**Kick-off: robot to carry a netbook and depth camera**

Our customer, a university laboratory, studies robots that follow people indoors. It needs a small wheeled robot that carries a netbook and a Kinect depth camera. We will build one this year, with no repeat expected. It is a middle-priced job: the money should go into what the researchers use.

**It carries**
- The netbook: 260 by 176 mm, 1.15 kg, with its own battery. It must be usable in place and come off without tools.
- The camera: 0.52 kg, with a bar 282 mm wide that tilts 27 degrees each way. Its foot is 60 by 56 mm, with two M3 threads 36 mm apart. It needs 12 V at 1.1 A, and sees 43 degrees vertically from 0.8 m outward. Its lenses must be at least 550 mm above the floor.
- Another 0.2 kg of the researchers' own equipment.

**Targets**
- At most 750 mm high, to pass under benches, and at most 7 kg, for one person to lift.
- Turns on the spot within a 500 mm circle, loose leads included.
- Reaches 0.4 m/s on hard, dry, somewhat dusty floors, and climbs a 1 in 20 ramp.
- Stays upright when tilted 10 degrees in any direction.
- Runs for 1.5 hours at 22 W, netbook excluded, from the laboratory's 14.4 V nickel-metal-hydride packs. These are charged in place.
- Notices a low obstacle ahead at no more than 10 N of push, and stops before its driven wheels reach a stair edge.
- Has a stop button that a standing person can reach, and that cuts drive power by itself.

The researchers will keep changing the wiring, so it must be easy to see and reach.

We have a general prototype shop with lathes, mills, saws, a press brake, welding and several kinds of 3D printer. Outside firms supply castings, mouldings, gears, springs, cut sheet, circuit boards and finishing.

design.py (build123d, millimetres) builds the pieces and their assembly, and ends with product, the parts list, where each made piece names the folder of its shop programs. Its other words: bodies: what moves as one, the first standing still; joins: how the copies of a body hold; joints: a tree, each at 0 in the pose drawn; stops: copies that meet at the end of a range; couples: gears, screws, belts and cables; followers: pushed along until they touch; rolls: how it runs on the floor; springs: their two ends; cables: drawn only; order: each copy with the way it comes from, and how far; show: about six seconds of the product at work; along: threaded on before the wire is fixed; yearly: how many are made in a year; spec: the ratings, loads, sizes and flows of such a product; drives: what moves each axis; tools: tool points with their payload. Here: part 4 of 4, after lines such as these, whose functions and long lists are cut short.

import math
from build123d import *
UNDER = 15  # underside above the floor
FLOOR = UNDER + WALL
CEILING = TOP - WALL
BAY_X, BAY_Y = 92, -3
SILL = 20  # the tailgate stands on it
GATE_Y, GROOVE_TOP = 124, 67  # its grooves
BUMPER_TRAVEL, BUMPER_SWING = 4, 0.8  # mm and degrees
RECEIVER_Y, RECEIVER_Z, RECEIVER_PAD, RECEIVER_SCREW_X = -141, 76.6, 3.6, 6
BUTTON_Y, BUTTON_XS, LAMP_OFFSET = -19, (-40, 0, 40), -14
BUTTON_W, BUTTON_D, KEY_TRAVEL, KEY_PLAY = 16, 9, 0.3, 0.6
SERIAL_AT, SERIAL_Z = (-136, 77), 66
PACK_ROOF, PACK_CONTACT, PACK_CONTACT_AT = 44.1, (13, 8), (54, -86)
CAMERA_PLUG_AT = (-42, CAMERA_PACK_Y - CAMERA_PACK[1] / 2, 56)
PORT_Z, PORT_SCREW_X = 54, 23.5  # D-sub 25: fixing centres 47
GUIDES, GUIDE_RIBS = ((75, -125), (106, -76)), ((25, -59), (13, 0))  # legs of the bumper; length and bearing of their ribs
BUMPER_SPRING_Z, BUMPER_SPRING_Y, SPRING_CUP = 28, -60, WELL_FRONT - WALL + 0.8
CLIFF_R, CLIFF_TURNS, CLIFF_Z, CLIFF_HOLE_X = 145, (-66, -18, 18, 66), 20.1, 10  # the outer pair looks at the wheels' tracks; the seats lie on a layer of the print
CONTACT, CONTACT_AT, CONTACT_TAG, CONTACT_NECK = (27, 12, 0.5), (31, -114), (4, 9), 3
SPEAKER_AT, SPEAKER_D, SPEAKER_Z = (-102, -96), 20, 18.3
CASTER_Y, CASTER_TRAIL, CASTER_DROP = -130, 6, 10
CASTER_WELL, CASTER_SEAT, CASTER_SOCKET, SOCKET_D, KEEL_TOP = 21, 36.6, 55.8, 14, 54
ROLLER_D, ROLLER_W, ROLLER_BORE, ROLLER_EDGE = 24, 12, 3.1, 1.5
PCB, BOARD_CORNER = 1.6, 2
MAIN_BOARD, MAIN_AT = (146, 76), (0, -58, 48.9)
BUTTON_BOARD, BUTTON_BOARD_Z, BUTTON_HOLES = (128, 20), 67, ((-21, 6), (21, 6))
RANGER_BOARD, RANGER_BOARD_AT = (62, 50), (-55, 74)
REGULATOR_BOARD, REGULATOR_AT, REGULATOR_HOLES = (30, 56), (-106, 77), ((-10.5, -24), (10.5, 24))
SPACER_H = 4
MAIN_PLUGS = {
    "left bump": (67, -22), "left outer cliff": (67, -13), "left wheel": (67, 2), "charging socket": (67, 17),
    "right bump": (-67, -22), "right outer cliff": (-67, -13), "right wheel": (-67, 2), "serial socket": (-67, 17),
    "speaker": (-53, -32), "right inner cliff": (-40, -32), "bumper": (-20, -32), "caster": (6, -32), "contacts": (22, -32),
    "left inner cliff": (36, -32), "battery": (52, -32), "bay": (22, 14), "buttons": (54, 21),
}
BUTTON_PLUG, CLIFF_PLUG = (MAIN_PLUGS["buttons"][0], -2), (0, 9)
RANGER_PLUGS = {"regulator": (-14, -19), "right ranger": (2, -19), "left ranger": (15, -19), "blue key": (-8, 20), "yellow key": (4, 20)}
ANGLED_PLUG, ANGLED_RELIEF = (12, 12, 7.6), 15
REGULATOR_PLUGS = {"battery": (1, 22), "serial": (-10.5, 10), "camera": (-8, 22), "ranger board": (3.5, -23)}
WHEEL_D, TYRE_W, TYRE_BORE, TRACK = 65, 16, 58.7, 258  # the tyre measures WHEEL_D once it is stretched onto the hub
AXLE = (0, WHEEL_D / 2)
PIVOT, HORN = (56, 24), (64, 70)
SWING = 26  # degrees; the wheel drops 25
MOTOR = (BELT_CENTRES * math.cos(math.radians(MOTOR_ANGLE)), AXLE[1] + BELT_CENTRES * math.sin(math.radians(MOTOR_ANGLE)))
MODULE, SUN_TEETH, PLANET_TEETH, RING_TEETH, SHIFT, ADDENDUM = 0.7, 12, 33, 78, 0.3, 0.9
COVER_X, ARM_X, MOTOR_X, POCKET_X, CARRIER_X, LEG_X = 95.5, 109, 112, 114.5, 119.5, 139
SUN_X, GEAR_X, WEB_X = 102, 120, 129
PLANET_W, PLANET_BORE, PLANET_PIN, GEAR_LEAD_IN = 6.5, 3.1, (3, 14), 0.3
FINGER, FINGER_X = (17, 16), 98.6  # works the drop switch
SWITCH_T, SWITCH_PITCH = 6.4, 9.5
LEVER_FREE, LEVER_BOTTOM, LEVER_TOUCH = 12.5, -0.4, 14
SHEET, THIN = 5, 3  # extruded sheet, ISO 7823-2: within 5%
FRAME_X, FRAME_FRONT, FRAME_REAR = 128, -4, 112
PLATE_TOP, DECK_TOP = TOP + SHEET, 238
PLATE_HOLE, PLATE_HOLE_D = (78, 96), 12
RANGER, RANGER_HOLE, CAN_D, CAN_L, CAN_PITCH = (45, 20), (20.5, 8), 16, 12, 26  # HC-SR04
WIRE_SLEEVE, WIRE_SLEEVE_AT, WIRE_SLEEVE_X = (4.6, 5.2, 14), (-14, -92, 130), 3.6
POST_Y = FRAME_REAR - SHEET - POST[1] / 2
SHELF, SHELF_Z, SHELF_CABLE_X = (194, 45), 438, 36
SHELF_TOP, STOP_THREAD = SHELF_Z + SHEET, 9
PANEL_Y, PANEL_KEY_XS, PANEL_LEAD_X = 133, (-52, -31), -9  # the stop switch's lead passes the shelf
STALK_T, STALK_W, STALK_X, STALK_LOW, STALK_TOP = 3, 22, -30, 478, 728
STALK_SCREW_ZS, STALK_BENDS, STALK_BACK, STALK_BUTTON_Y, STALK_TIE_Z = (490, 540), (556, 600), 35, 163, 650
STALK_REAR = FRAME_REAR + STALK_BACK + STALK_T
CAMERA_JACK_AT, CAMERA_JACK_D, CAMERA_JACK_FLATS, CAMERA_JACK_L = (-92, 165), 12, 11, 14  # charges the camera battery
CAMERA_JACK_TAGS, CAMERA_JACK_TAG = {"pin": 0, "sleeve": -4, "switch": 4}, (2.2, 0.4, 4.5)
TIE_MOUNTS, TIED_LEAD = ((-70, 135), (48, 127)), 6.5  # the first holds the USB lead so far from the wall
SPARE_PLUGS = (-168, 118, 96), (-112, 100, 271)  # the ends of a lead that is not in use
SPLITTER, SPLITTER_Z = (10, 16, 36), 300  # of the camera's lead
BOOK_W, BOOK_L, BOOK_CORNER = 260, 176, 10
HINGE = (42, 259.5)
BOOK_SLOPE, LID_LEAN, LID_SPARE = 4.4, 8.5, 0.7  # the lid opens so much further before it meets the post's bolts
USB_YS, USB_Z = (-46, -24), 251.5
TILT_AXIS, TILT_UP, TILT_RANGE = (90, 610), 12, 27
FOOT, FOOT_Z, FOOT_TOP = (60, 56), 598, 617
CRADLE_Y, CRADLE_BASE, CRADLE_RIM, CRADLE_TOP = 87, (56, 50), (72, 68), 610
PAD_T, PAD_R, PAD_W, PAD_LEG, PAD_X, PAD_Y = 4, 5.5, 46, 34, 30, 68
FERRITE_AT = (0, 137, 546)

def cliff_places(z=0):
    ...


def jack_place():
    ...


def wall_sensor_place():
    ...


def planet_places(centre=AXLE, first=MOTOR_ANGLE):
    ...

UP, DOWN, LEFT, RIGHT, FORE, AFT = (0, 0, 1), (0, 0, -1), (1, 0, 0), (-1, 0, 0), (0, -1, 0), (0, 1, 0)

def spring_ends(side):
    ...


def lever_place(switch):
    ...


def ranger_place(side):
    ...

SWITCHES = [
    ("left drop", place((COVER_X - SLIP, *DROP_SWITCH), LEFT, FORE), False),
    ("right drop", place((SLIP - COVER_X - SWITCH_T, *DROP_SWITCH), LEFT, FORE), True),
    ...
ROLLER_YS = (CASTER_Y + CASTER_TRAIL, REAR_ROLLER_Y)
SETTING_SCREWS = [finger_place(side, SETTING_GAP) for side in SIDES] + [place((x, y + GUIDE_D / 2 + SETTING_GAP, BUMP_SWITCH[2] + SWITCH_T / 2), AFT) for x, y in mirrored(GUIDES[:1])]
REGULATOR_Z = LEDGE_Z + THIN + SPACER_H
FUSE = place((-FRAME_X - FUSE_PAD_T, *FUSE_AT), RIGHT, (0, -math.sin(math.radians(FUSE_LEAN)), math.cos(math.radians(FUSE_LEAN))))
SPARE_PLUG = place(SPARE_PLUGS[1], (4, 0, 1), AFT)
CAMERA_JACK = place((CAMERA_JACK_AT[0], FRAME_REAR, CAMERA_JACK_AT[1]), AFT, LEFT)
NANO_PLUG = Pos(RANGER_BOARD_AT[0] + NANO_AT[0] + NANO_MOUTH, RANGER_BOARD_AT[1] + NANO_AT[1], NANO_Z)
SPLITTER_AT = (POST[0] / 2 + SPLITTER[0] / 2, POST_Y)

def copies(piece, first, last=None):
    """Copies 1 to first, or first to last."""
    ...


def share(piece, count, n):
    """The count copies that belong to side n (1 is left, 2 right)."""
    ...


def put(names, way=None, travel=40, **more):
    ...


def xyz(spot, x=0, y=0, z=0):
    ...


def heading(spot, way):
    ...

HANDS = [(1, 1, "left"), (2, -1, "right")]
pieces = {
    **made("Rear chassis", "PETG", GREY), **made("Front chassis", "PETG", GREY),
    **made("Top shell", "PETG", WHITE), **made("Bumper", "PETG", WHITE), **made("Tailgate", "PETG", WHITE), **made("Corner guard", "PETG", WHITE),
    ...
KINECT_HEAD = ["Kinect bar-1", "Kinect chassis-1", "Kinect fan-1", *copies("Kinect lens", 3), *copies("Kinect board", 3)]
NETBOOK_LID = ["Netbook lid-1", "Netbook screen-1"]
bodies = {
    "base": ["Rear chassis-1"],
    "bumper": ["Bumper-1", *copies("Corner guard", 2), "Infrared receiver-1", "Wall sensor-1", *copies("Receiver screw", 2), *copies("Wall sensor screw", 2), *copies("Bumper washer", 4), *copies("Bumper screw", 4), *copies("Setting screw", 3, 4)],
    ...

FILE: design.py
joints = [
    {"name": "bumper", "type": "turn-slide", "on": "base", "moves": "bumper", "at": [0, GUIDES[0][1], FLOOR], "axis": AFT, "about": UP,
     "range": {"slide": [0, BUMPER_TRAVEL], "turn": [-BUMPER_SWING, BUMPER_SWING]}, "after": {"bumper.slide": 0.55 * BUMPER_TRAVEL}},
    # the tailgate is lifted out of its grooves and taken away rearward
    {"name": "tailgate", "type": "slide", "on": "base", "moves": "tailgate", "at": [0, GATE_Y, SILL], "axis": UP, "range": [0, GROOVE_TOP - SILL - 2], "comes_out": True},
    # lifted, the caster falls by its own weight
    {"name": "caster", "type": "turn-slide", "on": "base", "moves": "caster", "at": [0, CASTER_Y, CASTER_SEAT], "axis": DOWN, "range": {"slide": [0, CASTER_DROP]}, "lifted": True, "holds_by": "load"},
    {"name": "caster wheel", "type": "hinge", "on": "caster", "moves": "caster wheel", "at": [0, ROLLER_YS[0], ROLLER_D / 2], "axis": LEFT},
    {"name": "rear wheel", "type": "hinge", "on": "base", "moves": "rear wheel", "at": [0, ROLLER_YS[1], ROLLER_D / 2], "axis": LEFT},
    {"name": "lid", "type": "hinge", "on": "base", "moves": "lid", "at": [0, *HINGE], "axis": LEFT, "range": [-LID_SPARE, 90 + LID_LEAN + BOOK_SLOPE], "holds_by": ["Netbook base-1", "Netbook lid-1"]},
    {"name": "camera tilt", "type": "hinge", "on": "base", "moves": "camera", "at": [0, *TILT_AXIS], "axis": LEFT, "range": [TILT_UP - TILT_RANGE, TILT_UP + TILT_RANGE]},
    # the pads are only wedged under the bar: they fold flatter until it looks level, and are pulled out for it to look down
    *[{"name": f"{hand} pad", "type": "slide", "on": "base", "moves": f"{hand} pad", "at": [side * PAD_X, PAD_Y, FOOT_TOP], "axis": FORE, "range": [0, 60], "loose": True} for _, side, hand in HANDS],
]
joins = [
    ["Caster stem-1", "Caster fork-1", "glue"], ["Caster wheel pin-1", "Caster fork-1", "glue"], ["Caster wheel pin-2", "Rear wheel holder-1", "glue"],
    ["Speaker-1", "Front chassis-1", "glue"], ["Serial socket-1", "Top shell-1", "glue"],
    *[[name, "Bumper-1", "glue"] for name in copies("Corner guard", 2)],
    *[[name, "Front chassis-1", "glue"] for name in copies("Charging contact", 2) + ["Battery connector-1"]],
    *[[name, "Camera cradle-1", "glue"] for name in copies("Cradle pin", 2) + ["Cradle peg-1"]],
    *[[name, "Battery strap-1", "press"] for name in copies("Strap nut", 2)],
    # the inserts are melted in, not pressed
    *[[name, "Top shell-1", "press"] for name in copies("Mount insert", 4)], ["Cradle insert-1", "Camera cradle-1", "press"],
    # the plugs are held by their sockets' springs and come out by hand
    ["Serial plug-1", "Serial socket-1", "press"], ["Bay plug-1", "Bay port-1", "press"], ["Battery plug-1", "Camera battery-1", "press"],
    *[[name, "Netbook base-1", "press"] for name in copies("USB plug", 2)],
    *[[name, "Button board-1", "solder"] for name in copies("Tact switch", 3) + copies("Lamp", 3)],
    *[[name, "Frame plate-1", "glue"] for name in ["Left upright-1", "Right upright-1"] + copies("Front upright", 2) + ["Rear upright-1"]],
    *[[wall, name, "glue"] for n, wall in ((1, "Left upright-1"), (2, "Right upright-1")) for name in (f"Front upright-{n}", "Rear upright-1")],
    ["Regulator ledge-1", "Right upright-1", "glue"], ["Regulator ledge-1", "Rear upright-1", "glue"], ["Button shelf-1", "Mast-1", "glue"],
    *[[name, "Button shelf-1", "glue"] for name in copies("Panel key", 2)],
    # these hang on adhesive tape, and peel off
    ["Fuse pad-1", "Right upright-1", "glue"], ["Fuse holder-1", "Fuse pad-1", "glue"], ["Tape-1", "Camera cradle-1", "glue"],
    *[[name, "Rear upright-1", "glue"] for name in copies("Cable tie mount", 2)], ["Lead splitter-1", "Post-1", "glue"], ["Strap pad-1", "Battery strap-1", "glue"],
    ["Cable tie mount-3", "Stop stalk-1", "glue"],
    ["Cable tie-1", "Cable tie mount-1", "tie"], ["Cable tie-2", "Cable tie mount-3", "tie"], ["Netbook base-1", "Deck-1", "rests"],
]
stops = [
    {"joint": "bumper.slide", "at": 0, "between": ["Bumper-1", "Front chassis-1"]}, {"joint": "bumper.slide", "at": BUMPER_TRAVEL, "between": ["Bumper-1", "Front chassis-1"]},
    {"joint": "caster.slide", "at": 0, "between": ["Caster washer-1", "Front chassis-1"]}, {"joint": "caster.slide", "at": CASTER_DROP, "between": ["Caster clip-1", "Front chassis-1"]},
    {"joint": "lid", "at": -LID_SPARE, "between": ["Netbook lid-1", "Post bolt-4"]}, {"joint": "lid", "at": 90 + LID_LEAN + BOOK_SLOPE, "between": ["Netbook lid-1", "Netbook base-1"]},
]
# the tilt has no brake: its worm locks itself
drives = [{"joint": "camera tilt", "by": ["Kinect tilt motor-1", "Kinect bar-1"], "rated": 0.25, "peak": 0.5, "speed": 10, "brake": True}]
couples, springs, followers, module_steps, switch_steps = [], [], [], [], []

for n, side, hand in HANDS:
    arm, cover, out, inward = f"{hand.title()} swing arm-1", f"{hand.title()} belt cover-1", (side, 0, 0), (-side, 0, 0)
    planets, pins, screws = share("Planet gear", 3, n), share("Planet pin", 3, n), share("Motor screw", 2, n)
    bodies[f"{hand} fork"] = [arm, cover, f"Fork leg-{n}", f"Carrier plate-{n}", f"Wheel motor-{n}", f"Drive belt-{n}", f"Wheel encoder-{n}", f"Encoder screw-{n}", f"Wheel axle-{n}", f"Setting screw-{n}", *pins, *screws, *share("Cover screw", 3, n), *share("Leg screw", 2, n)]
    turning = {
        f"{hand} wheel": ([f"Wheel hub-{n}", f"Wheel bush-{n}", f"Tyre-{n}"], TRACK / 2, AXLE),
        **{f"{hand} planet {k + 1}": ([planets[k]], GEAR_X + PLANET_W / 2, spot) for k, spot in enumerate(planet_places())},
        f"{hand} sun": ([f"Sun gear-{n}", f"Encoder pulley-{n}"], POCKET_X, AXLE),
        f"{hand} rotor": ([f"Wheel motor shaft-{n}", f"Motor pulley-{n}"], MOTOR_X, MOTOR),
    }
    joints.append({"name": f"{hand} suspension", "type": "hinge", "on": "base", "moves": f"{hand} fork", "at": [side * CARRIER_X, *PIVOT], "axis": LEFT, "range": [0, SWING], "lifted": True})
    for name, (members, x, spot) in turning.items():
        bodies[name] = members
        joints.append({"name": name, "type": "hinge", "on": f"{hand} fork", "moves": name, "at": [side * x, *spot], "axis": LEFT})
    stops += [{"joint": f"{hand} suspension", "at": at, "between": [f"Fork leg-{n}", "Rear chassis-1"]} for at in (0, SWING)]
    couples += [
        *[{"follows": f"{hand} planet {k + 1}", "drive": f"{hand} wheel", "ratio": RING_TEETH / PLANET_TEETH, "between": [planets[k], f"Wheel hub-{n}"]} for k in range(3)],
        {"follows": f"{hand} sun", "drive": f"{hand} planet 1", "ratio": -PLANET_TEETH / SUN_TEETH, "between": [f"Sun gear-{n}", planets[0]]},
        {"follows": f"{hand} rotor", "drive": f"{hand} sun", "between": [f"Motor pulley-{n}", f"Encoder pulley-{n}"], "belt": f"Drive belt-{n}"},
    ]
    # belt 4 x planets 6.5 = 26; 0.0065 N m x 26 x 0.85 rated, 0.028 N m at stall; 880 degrees a second are 500 mm/s
    drives.append({"joint": f"{hand} wheel", "by": [f"Wheel motor-{n}", f"Wheel motor shaft-{n}"], "rated": 0.14, "peak": 0.6, "speed": 880})
    springs += [
        {"copy": f"Wheel spring-{n}", "from": ["base", list(spring_ends(side)[0])], "to": [f"{hand} fork", list(spring_ends(side)[1])]},
        {"copy": f"Bumper spring-{n}", "from": ["bumper", [side * GUIDES[1][0], BUMPER_SPRING_Y, BUMPER_SPRING_Z]], "to": ["base", [side * GUIDES[1][0], SPRING_CUP, BUMPER_SPRING_Z]]},
    ]
    joins += [
        [f"Motor pulley-{n}", f"Wheel motor shaft-{n}", "press"], [f"Encoder pulley-{n}", f"Sun gear-{n}", "glue"],
        [f"Wheel bush-{n}", f"Wheel hub-{n}", "glue"], *[[pin, arm, "glue"] for pin in pins], *[[pin, f"Carrier plate-{n}", "press"] for pin in pins],
        [f"Tyre-{n}", f"Wheel hub-{n}", "press"],  # stretched over the lip
    ]
    module_steps += [
        {"group": f"{hand} wheel", "steps": [put(f"Wheel hub-{n}"), put(f"Wheel bush-{n}", inward), put(f"Tyre-{n}", out)]},
        {"group": f"{hand} carrier", "steps": [put(f"Carrier plate-{n}"), put(pins, inward), put(planets, inward)]},
        # the belt is hung on the loose motor pulley; as that is pressed on, the belt slides over the large pulley's open side
        {"group": f"{hand} belt", "steps": [put(f"Motor pulley-{n}"), put(f"Drive belt-{n}", path=[[0, MOTOR[0] - AXLE[0], MOTOR[1] - AXLE[1]], [-side * 20, 0, 0]])]},
        # the gears are greased; the pins' glue sets, and the screws of cover and leg are tightened, with the axle in place;
        # the motor's screws get thread lock, and are tightened through the cover once the belt is taut
        {"group": f"{hand} module", "steps": [
            put(arm), put([f"Wheel motor-{n}", f"Wheel motor shaft-{n}"], out, 50), put(screws, inward), put(f"Sun gear-{n}", out, 50),
            put(f"Encoder pulley-{n}", inward), put(f"@{hand} belt", inward),
            put(f"Wheel encoder-{n}", UP), put(f"Encoder screw-{n}", inward), put(cover, inward), put(share("Cover screw", 3, n), inward),
            put(f"Setting screw-{n}", heading(SETTING_SCREWS[n - 1], UP), 15),
            put(f"@{hand} carrier", out), put(f"@{hand} wheel", out), put(f"Wheel axle-{n}", out, 60), put(f"Fork leg-{n}", out), put(share("Leg screw", 2, n), out)]},
        put(f"@{hand} module", UP, 80), put(f"Pivot pin-{n}", path=[[-side * 66, 0, 0], [0, 0, 70]]),
        put(f"Pivot clip-{2 * n - 1}", path=[[0, 0, 9], [-side * 4, 0, 0], [0, 0, 50]]),
        put(f"Pivot clip-{2 * n}", path=[[0, 0, 9], [side * 4, 0, 0], [0, 0, 50]]), put(f"Wheel spring-{n}", UP, 20),
        put(f"Bumper spring-{n}", path=[[0, -0.9, 0], [0, 0, 14], [0, -20, 0], [0, 0, 40]]),
    ]

for n, ((name, spot, flipped), pusher) in enumerate(zip(SWITCHES, [*copies("Setting screw", 4), "Caster striker-1"]), 1):
    bodies[f"{name} lever"] = [f"Microswitch lever-{n}"]
    joints.append({"name": f"{name} lever", "type": "hinge", "on": "base", "moves": f"{name} lever", "at": xyz(lever_place(spot)), "axis": heading(spot, DOWN), "range": [0, LEVER_FREE - LEVER_BOTTOM]})
    followers.append({"joint": f"{name} lever", "between": [f"Microswitch lever-{n}", pusher], "toward": -1})
    switch_steps.append([put([f"Microswitch-{n}", f"Microswitch lever-{n}"], UP), put(share("Switch screw", 2, n), heading(spot, DOWN if flipped else UP), 20)])

for n, (x, name) in enumerate(zip(BUTTON_XS, ("power button", "play button", "advance button")), 1):
    bodies[name] = [f"Base button-{n}", f"Tact switch plunger-{n}"]
    # the switch's own spring brings it back
    joints.append({"name": name, "type": "slide", "on": "base", "moves": name, "at": [x, BUTTON_Y, CEILING], "axis": DOWN, "range": [0, KEY_TRAVEL], "holds_by": "hand"})
    stops.append({"joint": name, "at": KEY_TRAVEL, "between": [f"Tact switch plunger-{n}", f"Tact switch-{n}"]})
    joins.append([f"Base button-{n}", f"Tact switch plunger-{n}", "glue"])


def ranger_steps(n, side):
    out = heading(ranger_place(side), UP)
    return {"group": f"ranger {n}", "steps": [
        put(f"Ranger hanger-{n}"), put(share("Ranger spacer", 2, n), out),
        put([f"Ultrasonic ranger-{n}", f"Ranger plug-{n}", *share("Ranger can", 2, n), *share("Ranger mesh", 2, n)], out),
        put(share("Ranger screw", 2, n), out), put(share("Ranger nut", 2, n), heading(ranger_place(side), DOWN), 15)]}


order = [
    put("Rear chassis-1"), put("Front chassis-1", FORE), put(copies("Chassis screw", 4), AFT, 20), put("Bay port-1", AFT, 20), put(copies("Port screw", 2), AFT, 20),
    {"group": "rear wheel", "steps": [put("Rear wheel holder-1"), put("Caster wheel-2", DOWN), put("Caster wheel pin-2", LEFT)]},
    put("@rear wheel", DOWN), put(copies("Holder screw", 2), DOWN),
    {"group": "caster", "steps": [put("Caster fork-1"), put("Caster stem-1", UP), put("Caster washer-1", UP), put("Caster wheel-1", DOWN), put("Caster wheel pin-1", LEFT)]},
    put("@caster", DOWN, 70), *switch_steps[-1], put("Caster clip-1", FORE), put("Caster striker-1", UP), put("Caster clip-2", FORE),
    put(copies("Charging contact", 2), DOWN), put("Battery connector-1", UP), put("Speaker-1", UP, 60), put(copies("Cliff sensor board", 4), UP, 60), put(copies("Cliff sensor screw", 8), UP, 60),
    *module_steps, *[step for steps in switch_steps[:-1] for step in steps],
    put("Main board-1", UP), put(copies("Main board screw", 5), UP),
    {"group": "button board", "steps": [put("Button board-1"), put(copies("Tact switch", 3) + copies("Tact switch plunger", 3), UP), put(copies("Lamp", 3), UP)]},
    {"group": "top shell", "steps": [
        put("Top shell-1"), put(copies("Mount insert", 4), UP), put(copies("Base button", 3), DOWN), put("@button board", DOWN), put(copies("Button board screw", 2), DOWN),
        put("Serial socket-1", UP), put("Charging socket-1", heading(jack_place(), UP)), put("Charging socket nut-1", heading(jack_place(), DOWN), 15)]},
    put("@top shell", UP, 60), put(copies("Shell screw", 6), DOWN),
    {"group": "bumper", "steps": [put("Bumper-1"), put(copies("Corner guard", 2), FORE), put("Infrared receiver-1", UP), put(copies("Receiver screw", 2), DOWN, 70), put("Wall sensor-1", DOWN, 60), put(copies("Wall sensor screw", 2), DOWN, 60),
                                  put(copies("Setting screw", 3, 4), AFT, 15)]},
    put("@bumper", UP, 80), put(copies("Bumper washer", 4), DOWN), put(copies("Bumper screw", 4), DOWN),
    put("Base battery-1", DOWN, 50), put("Battery door-1", DOWN), put(copies("Door screw", 2), DOWN),
    put("Bay plug-1", path=[[0, 12, 0], [0, 0, 40]]), put("Camera battery-1", UP, 70), put("Battery plug-1", path=[[0, -8, 0], [0, 0, 40]]),
    {"group": "strap", "steps": [put("Battery strap-1"), put(copies("Strap nut", 2), UP, 15), put("Strap pad-1", DOWN, 60)]},
    put("@strap", UP, 70), put(copies("Strap wave washer", 2), DOWN), put(copies("Strap screw", 2), DOWN), put("Tailgate-1", UP, 70),
    {"group": "frame plate", "steps": [put("Frame plate-1"), put(copies("Board spacer", 4), UP), put("Ranger board-1", UP), put(copies("Board screw", 4), DOWN), put(copies("Board nut", 4), UP)]},
    put("@frame plate", UP), put(copies("Frame washer", 4), UP), put(copies("Frame wave washer", 4), UP), put(copies("Frame screw", 4), UP),
    {"group": "rear upright", "steps": [put("Rear upright-1"), put(["Camera charging socket-1", "Camera charging socket contacts-1"], AFT), put("Camera charging socket nut-1", FORE)]},
    put("@rear upright", UP), put(["Left upright-1", "Right upright-1"], UP), put(copies("Front upright", 2), UP),
    {"group": "regulator", "steps": [put("Regulator ledge-1"), put(copies("Board spacer", 5, 6), UP), put("Regulator board-1", UP), put(copies("Regulator screw", 2), UP), put(copies("Regulator nut", 2), DOWN)]},

    put("@regulator", path=[[0, 0, 5], [0, -25, 0], [0, 0, 125]]), put("Angled mini plug-1", path=[[-10, 0, 0], [0, -50, 0], [0, 0, 160]]), put(copies("Cable tie mount", 2), FORE, 20), put("Cable tie-1", in_place="tied"),
    put("Fuse pad-1", RIGHT), put("Fuse holder-1", RIGHT), put("Serial plug-1", UP, 20),
    *[ranger_steps(n, side) for n, side, _ in HANDS],
    {"group": "deck", "steps": [put("Deck-1"), put(copies("Netbook stop", 2), DOWN), put("@ranger 1", DOWN), put("@ranger 2", DOWN), put(copies("Stop screw", 2) + copies("Hanger screw", 4), UP), put(copies("Bracket nut", 6), DOWN, 15)]},
    put("Deck nut-1", LEFT, 15), put("Deck nut-4", RIGHT, 15), put(["Deck nut-2", "Deck nut-5"], FORE, 15), put(["Deck nut-3", "Deck nut-6"], AFT, 15),
    {"group": "post", "steps": [put("Post-1"), put(copies("Post sleeve", 2), AFT)]},
    put("@post", UP), put(copies("Post bolt", 2), FORE, 260), put(copies("Post washer", 2), AFT, 15), put(copies("Post wave washer", 2), AFT, 15), put(copies("Post nut", 2), AFT, 15),
    put("@deck", UP, 370), put(copies("Deck screw", 6), UP), put("Lead splitter-1", LEFT), put(copies("Wire sleeve", 2), UP, 20),
    put(copies("Post sleeve", 3, 6), AFT), put("Mast-1", AFT), put(copies("Post bolt", 3, 6), FORE), put(copies("Post washer", 3, 6), AFT, 15), put(copies("Post wave washer", 3, 6), AFT, 15), put(copies("Post nut", 3, 6), AFT, 15),
    {"group": "button shelf", "steps": [
        put("Button shelf-1"), put(["Panel key-1", "Blue key cap-1"], UP), put(["Panel key-2", "Yellow key cap-1"], UP)]},
    put("@button shelf", AFT),
    {"group": "stalk", "steps": [
        put("Stop stalk-1"), put("Stop switch-1", DOWN), put("Stop switch nut-1", UP), put("Stop button-1", UP), put("Cable tie mount-3", AFT)]},
    put("@stalk", AFT), put(copies("Stalk screw", 2), FORE), put(copies("Stalk nut", 2), AFT, 15), put("Cable tie-2", in_place="tied"),
    {"group": "camera", "steps": [
        put("Camera cradle-1"), put("Cradle insert-1", DOWN), put("Cradle peg-1", RIGHT), put(copies("Cradle pin", 2), DOWN),
        put(["Kinect foot-1", "Kinect tilt motor-1", *KINECT_HEAD], UP), put(copies("Foot screw", 2), DOWN),
        put("Tape-1", FORE), put(copies("Foam pad", 2), FORE, 60)]},
    put("@camera", UP), put("Cradle washer-1", DOWN), put("Cradle wave washer-1", DOWN), put("Cradle screw-1", DOWN), put("Ferrite-1", AFT),
    put(["Netbook base-1", "Netbook keyboard-1", "Netbook click bar-1", "Netbook monitor socket-1", *NETBOOK_LID], path=[[0, -6, 0], [0, 0, 40], [0, -200, 0]]),
    put(copies("USB plug", 2), LEFT), put(["Spare USB plug-1", "Spare mini plug-1"], RIGHT),
]


# ================================================================ cables
def lead(d, colours, *corners, across=LEFT):
    """One wire of each colour, side by side, laid round corners that are bent as widely as their neighbours allow.
    A corner is a point on the base, or (body, point)."""
    owners = [corner[0] if isinstance(corner[0], str) else "base" for corner in corners]
    spots = [Vector(corner[1] if isinstance(corner[0], str) else corner) for corner in corners]
    runs = [b - a for a, b in zip(spots, spots[1:])]
    free = [run.length / (1 if k in (0, len(runs) - 1) else 2) for k, run in enumerate(runs)]
    through = [(owners[0], spots[0], runs[0])]
    for k in range(1, len(runs)):
        reach, come, go = min(free[k - 1], free[k]), runs[k - 1].normalized(), runs[k].normalized()
        turn = math.radians(come.get_angle(go))
        crown = [(owners[k], spots[k] + (go - come).normalized() * reach * math.tan(turn / 4), come + go)] if turn > 1 else []
        through += [(owners[k], spots[k] - come * reach, come), *crown, (owners[k], spots[k] + go * reach, go)]
    through.append((owners[-1], spots[-1], runs[-1]))
    kept = [through[0], *[b for a, b in zip(through, through[1:-1]) if (b[1] - a[1]).length > 1 and (b[1] - spots[-1]).length > 1], through[-1]]
    wires, beside = [{"d": d, "finish": f"{colour} plastic", "through": []} for colour in colours.split()], Vector(across)
    for body, spot, run in kept:
        way = run.normalized()
        beside = (beside - way * beside.dot(way)).normalized()
        for k, wire in enumerate(wires):
            wire["through"].append([body, [round(v, 2) for v in spot + beside * d * (k - (len(wires) - 1) / 2)], [round(v, 3) for v in way]])
    cables.extend(wires)


def plugged(board, plug, rise, along=(0, 0)):
    """A lead's end in an upright socket, and the corner above it."""
    x, y, z = board[0] + plug[0] + along[0], board[1] + plug[1] + along[1], board[2] + PCB + 4
    return [(x, y, z), (x, y, z + rise)]


def from_main(name, rise=8, along=(0, 0)):
    return plugged(MAIN_AT, MAIN_PLUGS[name], rise, along)


def to_ranger_board(name, rise, along=(0, 0)):
    return plugged((*RANGER_BOARD_AT, PLATE_TOP + SPACER_H), RANGER_PLUGS[name], rise, along)[::-1]


def to_regulator(name, rise, along=(0, 0)):
    return plugged((*REGULATOR_AT, REGULATOR_Z), REGULATOR_PLUGS[name], rise, along)[::-1]


def jack_tag(name, ahead, across=0):
    """A lead's end on a tag of the camera's charging socket, and the corner ahead of it."""
    return [xyz(CAMERA_JACK, across, CAMERA_JACK_TAGS[name], 1 - CAMERA_JACK_L - CAMERA_JACK_TAG[2] - far) for far in (0, ahead)]


def on_side(side, *points):
    return [(side * x, y, z) for x, y, z in points]


def riding(body, *points):
    return [(body, point) for point in points]


# Rails
#   14.4 V, 3 A: base battery, through its spring contacts to the fuse and surge diode on the main board. It is charged from the socket or the floor contacts
#     (a supply of 22.5 V that limits itself to 1.25 A) through a 2 A fuse; a resistor trickles a flat pack up, and the charger feeds the controller meanwhile.
#   14.4 V, 2.6 A for the motors: from that rail through a relay that holds itself. Its 5 V coil lies behind the stop switch on the stalk, by way of the bay port:
#     the stop drops it and tells the controller, and only the play button picks it up again.
#   5 V, 0.35 A: converter on the main board, for its controller, the relay and the base's sensors. It lies behind a latch, which the power button sets,
#     and which drops at the controller's word or by itself under 12 V.
#   12 V, 1.1 A: camera battery, 2 A fuse, regulator board; within 5% down to 13.6 V, where the ranger board turns it off.
#     That battery is charged in place: a charger for 12 NiMH cells plugs into the rear upright, behind the fuse, and its plug parts the regulator.
#   5 V, 0.1 A: the netbook's USB, for ranger board, rangers and keys. The netbook runs on its own battery.
# Drivers and inputs
#   Wheel motors (1.3 A at stall): a DRV8871 and a resettable 0.5 A fuse each, by the red and black wires of the wheel harness, which also brings encoder and drop switch to the controller.
#   Cliff sensors (their lamps are pulsed), bump switches, caster switch, wall sensor, infrared receiver, buttons, speaker: a harness each to the main board.
#   The camera's tilt motor, accelerometer and fan: its own boards, fed and commanded through its lead and the splitter.
#   Rangers and keys: the ranger board, which passes the netbook's commands through the ribbon and the serial plug to the base.
RED, BROWN, PALE = "#b5281e", "#8a4636", "#e6d6c8"
POWER, SENSOR = f"{RED} black", f"{RED} white black"
cables = []
for n, side, hand in HANDS:
    fork, wheel = f"{hand} fork", f"{hand} wheel"
    outer, inner = cliff_places(CLIFF_Z + PCB)[::-side][:2]
    drop, bump = SWITCHES[n - 1][1], SWITCHES[n + 1][1]
    lead(1.3, RED, *from_main(wheel, 6, (0, -6)), *on_side(side, (92, -67, 60), (118, -55, 53), (145, -32, 52), (146, 8, 48)), *riding(fork, *on_side(side, (146.5, 28, 48), (146.5, 38, 49.5))))
    lead(1.3, "black", *from_main(wheel, 7.5, (0, -4)), *on_side(side, (92, -65.5, 61.5), (118, -54, 55), (145, -32, 54), (147, 8, 54)), *riding(fork, *on_side(side, (149.5, 36, 60), (148, 50, 62), (146.5, 55, 58.5))))
    lead(1, "orange grey black", *from_main(wheel, 9), *on_side(side, (90, -62, 64.5), (114, -56, 60), (114, -32, 60)), *riding(fork, *on_side(side, (110, -13, 74), (109, 1, 74), (109, 1, 57.5))), across=AFT)
    lead(1, "blue black", *from_main(wheel, 11.5, (0, 5)), *on_side(side, (90, -59, 67), (119, -55, 63), (122, -30, 66), (124, -8, 70.5), (122, 56, 71.5), (116, 78, 71), (FINGER_X, 78, 71)), xyz(drop, 0.8, -9, SWITCH_T / 2), across=AFT)
    lead(1, "orange black", *from_main(f"{hand} bump"), (side * 83, -70, 63.6), (side * 82, -80, 49.2), xyz(bump, 0.8, -9, SWITCH_T / 2), across=AFT)
    lead(1, SENSOR, *from_main(f"{hand} outer cliff", 13), (side * 88, -68, 68), (side * 100, -63, 48), xyz(outer, *CLIFF_PLUG, 24), xyz(outer, *CLIFF_PLUG, 4), across=AFT)
    lead(1, SENSOR, *from_main(f"{hand} inner cliff"), xyz(inner, *CLIFF_PLUG, 38), xyz(inner, *CLIFF_PLUG, 4))
    lead(1.5, RED if side > 0 else "black", *from_main("contacts", 7, (side * 1.25, 0)), (side * CONTACT_AT[0], CONTACT_AT[1], 60), (side * CONTACT_AT[0], CONTACT_AT[1], UNDER + CONTACT_TAG[1] - 1))
    pins = [xyz(ranger_place(side), 0, RANGER[1] / 2 + 20 + rise, PCB + 1.3) for rise in (0, 16)]
    arch = [(12, -151, 159), (-14, -122, 157)] if side > 0 else [(-50, -135, 169), (-33, -116, 163)]
    x = WIRE_SLEEVE_X * side
    sleeve = [xyz(Pos(WIRE_SLEEVE_AT), x, 0, rise) for rise in (28, WIRE_SLEEVE[2], 0, -16)]
    lead(1.1, f"white {BROWN} #3a5a8a {PALE}", *pins, *arch, *sleeve, (x - 15, -68, 104), (x - 7, -20, 92), (x - 11, 26, 92), (x - 40, 42, 108), *to_ranger_board(f"{hand} ranger", 15))

# in the base
lead(1.8, f"{RED} black yellow", *from_main("battery", 9), (54, -110, 66), (54, -112, PACK_ROOF + 1.2), (54, PACK_CONTACT_AT[1] - PACK_CONTACT[1] / 2, PACK_ROOF + 1.2))
lead(1, "violet black", *from_main("caster"), (6, -100, 62.5), (-10, -102, 58), (-24, -106, 50), xyz(SWITCHES[4][1], 0.8, -7.5, 16), xyz(SWITCHES[4][1], 0.8, -7.5, 4.8))
lead(1, "yellow black", *from_main("speaker"), (-78, -92, 61), (-92, -90, 44), (SPEAKER_AT[0] - 6, SPEAKER_AT[1], 38), (SPEAKER_AT[0] - 6, SPEAKER_AT[1], SPEAKER_Z + 2.6))
lead(1, SENSOR, *from_main("bumper", 7, (2, 0)), (-24, -110, 62.6), (-26, -140, 58), *riding("bumper", (-12, RECEIVER_Y - 13, 62), (0, RECEIVER_Y - 13, 64), (0, RECEIVER_Y - 9, 70.8), (0, RECEIVER_Y, 70.8), (0, RECEIVER_Y, RECEIVER_Z)))
lead(1, SENSOR, *from_main("bumper", 10, (-2, 0)), (-44, -106, 66.5), (-80, -92, 68), *riding("bumper", xyz(wall_sensor_place(), 0, 14, -7), xyz(wall_sensor_place(), 0, -4, -7)))
lead(1.6, f"{RED} black white orange", *from_main("bay", 11), (14, -22, PORT_Z + 2), (14, BAY_Y - 8, PORT_Z + 2))
# the buttons' harness lies in a loop, so that it is plugged in with the top shell standing beside the chassis
lead(0.8, f"{RED}{' white' * 6} black", *from_main("buttons", 9), (54, -82, 63.5), (2, -82, 63.5), (2, -62, 63.5), (42, -62, 63.5), (42, -34, 63.5), (BUTTON_PLUG[0], -30, BUTTON_BOARD_Z - 2),
     (BUTTON_PLUG[0], BUTTON_Y + BUTTON_PLUG[1], BUTTON_BOARD_Z - 2))
lead(1.5, POWER, *from_main("charging socket", 14), (86, -56, 69.5), (112, -60, 67), (144, -34, 62), (146, 20, 66), (140, 47, 71), (133, 74, 71), xyz(jack_place(), 3, 0, -11), across=AFT)
lead(1, "white green black", *from_main("serial socket", 14), (-86, -56, 69.5), (-112, -60, 67), (-144, -34, 62), (-146, 20, 66), (-134, 47, 71), (-124, 68, 66), (-117, 75, 42), (*SERIAL_AT, 42), (*SERIAL_AT, SERIAL_Z - 13), across=AFT)

# stop switch (two cores in one sheath), camera battery, fuse, serial plug and ribbon
lead(4, "black", (27, 28, PORT_Z), (82, 28, PORT_Z), (82, 70, 50), (*PLATE_HOLE, 54), (*PLATE_HOLE, 100), (76, 96, 148), (22, 98, 154), (22, 98, 204), (58, 88, 208), (58, 88, 270), (40, 122, 350),
     (PANEL_LEAD_X, PANEL_Y, 385), (PANEL_LEAD_X, PANEL_Y, 500), (STALK_X, STALK_REAR + TIED_LEAD, STALK_TIE_Z - 45), (STALK_X, STALK_REAR + TIED_LEAD, STALK_TIE_Z + 25),
     (STALK_X, STALK_BUTTON_Y, STALK_TOP - 36), (STALK_X, STALK_BUTTON_Y, STALK_TOP - 22), across=UP)
lead(2, RED, xyz(Pos(CAMERA_PLUG_AT), 2.5, -8), xyz(Pos(CAMERA_PLUG_AT), 2.5, -18), (-41, 32, 100), (-70, 40, 170), (-104, 30, 218), (-133, 28, 219), xyz(FUSE, 34, 0, 4), xyz(FUSE, 24, 0, 4))
lead(2, RED, xyz(FUSE, -24, 0, 4), xyz(FUSE, -46, 0, 7), (-124, 88, 146), (-110, 84, 148), (-108, 72, 165), *jack_tag("pin", 22, -1)[::-1])
lead(2, RED, *jack_tag("pin", 18, 1), (-84, 76, 146), *to_regulator("battery", 14, (-1.25, 0)))
lead(2, "black", xyz(Pos(CAMERA_PLUG_AT), -2.5, -8), xyz(Pos(CAMERA_PLUG_AT), -2.5, -18), (-45, 32, 100), (-72, 46, 150), *jack_tag("sleeve", 26)[::-1])
lead(2, "black", *jack_tag("switch", 12), (-98, 82, 146), *to_regulator("battery", 17, (1.25, 0)))
lead(1.1, f"white black {RED}", (*SERIAL_AT, SERIAL_Z + 60), (SERIAL_AT[0] - 1, SERIAL_AT[1] + 10, 144), *to_regulator("serial", 16), across=AFT)
lead(1.5, "#2f8f8a white #d8b060 #5a3a28 #a8503c #4a4a48", *to_regulator("ranger board", 12)[::-1], (-114, 34, 142), (-116, 24, 114), (-104, 42, 108), (-92, 34, 140), *to_ranger_board("regulator", 46))

# camera and netbook
lead(4.4, "black", (0, CRADLE_Y + FOOT[1] / 2 + 8, FOOT_Z + 8), (*FERRITE_AT[:2], FOOT_Z + 8), (*FERRITE_AT[:2], 562), (*FERRITE_AT[:2], 532), (8, 131, 498), (22, 123, 468),
     (SHELF_CABLE_X + 2, 119, SHELF_Z + 10), (SHELF_CABLE_X + 4, 119, 410), (40, 118, 378), (*SPLITTER_AT, 358), (*SPLITTER_AT, SPLITTER_Z + SPLITTER[2]))
# the spare length of the camera's 12 V lead lies coiled beside the post
coils = [(20, 91, 86), (76, 90, 86), (76, 89, 118), (26, 87.5, 118), (26, 86.5, 86), (72, 85, 86), (72, 84, 114), (20, 83, 114)]
lead(3.5, "#cfc9c0", (SPLITTER_AT[0], POST_Y + 4, SPLITTER_Z), (SPLITTER_AT[0], POST_Y + 4, 284), (66, 82, 276), (66, 82, 222), (20, 91, 216), *coils, (20, 83, 196), (20, 70, 224), (-84, 70, 224), (-110, 98, 200), *to_regulator("camera", 40))
lead(4, "black", (BOOK_W / 2 + 28, USB_YS[0], USB_Z), (176, USB_YS[0], USB_Z), (194, -6, 247), (178, 36, 248), (146, 70, 250), (80, 66, 246), (SPLITTER_AT[0], 72, 262),
     (SPLITTER_AT[0], POST_Y - 4, 282), (SPLITTER_AT[0], POST_Y - 4, SPLITTER_Z), across=UP)
lead(4, "black", (BOOK_W / 2 + 28, USB_YS[1], USB_Z), (176, USB_YS[1], USB_Z), (192, 40, 257), (178, 82, 256), (120, 74, 256), (40, 60, 250), (-30, 64, 256), (-62, 80, 256), (-62, 84, 214),
     *[(TIE_MOUNTS[0][0], FRAME_REAR - SHEET - TIED_LEAD, TIE_MOUNTS[0][1] + rise) for rise in (36, -23)], *[xyz(NANO_PLUG, -ANGLED_PLUG[0] / 2, ANGLED_RELIEF + far) for far in (14.5, 0)], across=UP)
lead(3.5, PALE, xyz(Pos(SPARE_PLUGS[0]), z=22), (-168, 118, 160), (-156, 118, 208), (-130, 118, 240), (-90, 120, 250), (-36, 140, 254), (-26, 124, 280), xyz(SPARE_PLUG, z=60), xyz(SPARE_PLUG, z=28))

# the keys' wires, whose spare length hangs under the deck
for x, k, name in zip(PANEL_KEY_XS, (-3, 3), ("blue key", "yellow key")):
    lead(1.6, f"{BROWN} #b86a5c", (x, PANEL_Y, SHELF_TOP - 14), (x, PANEL_Y, 412), (x + 10, 124, 380), (k - 62, 90, 290), (k - 62, 90, 205), (k - 66, 74, 168), (k - 38, 68 + k, 140),
         (k - 38, 66 + k, 108), (k - 66, 64 + k, 112), (k - 64, 62 + k, 150), (k - 40, 62 + k, 190), (k - 40, 94, 180), *to_ranger_board(name, 30))


product = {
    "name": "Kinect netbook mobile research robot",
    "yearly": 1,
    "pieces": pieces, "bodies": bodies, "joins": joins, "joints": joints, "stops": stops, "couples": couples, "followers": followers,
    "springs": springs, "drives": drives, "cables": cables, "order": order,
    "rolls": {"along": FORE, "wheels": [["left wheel", "Tyre-1"], ["right wheel", "Tyre-2"], ["caster wheel", "Caster wheel-1"], ["rear wheel", "Caster wheel-2"]]},
    "tools": [{"on": "Deck-1", "at": [0, -40, DECK_TOP], "payload_kg": 0.2}],  # netbook and camera use up the rest of the base's load
    "show": [
        {"move": {"camera tilt": TILT_UP}, "seconds": 1.2},
        {"move": {"roll": 400}, "seconds": 1.5},
        {"move": {"camera tilt": TILT_UP - TILT_RANGE}, "seconds": 2.7},
        {"move": {"roll": 0, "camera tilt": 0}, "seconds": 1.5},
    ],
    "spec": {"grams": 6000, "size": [None, None, 745], "volts": 14.4, "watts": 22, "run_hours": 1.5},
}
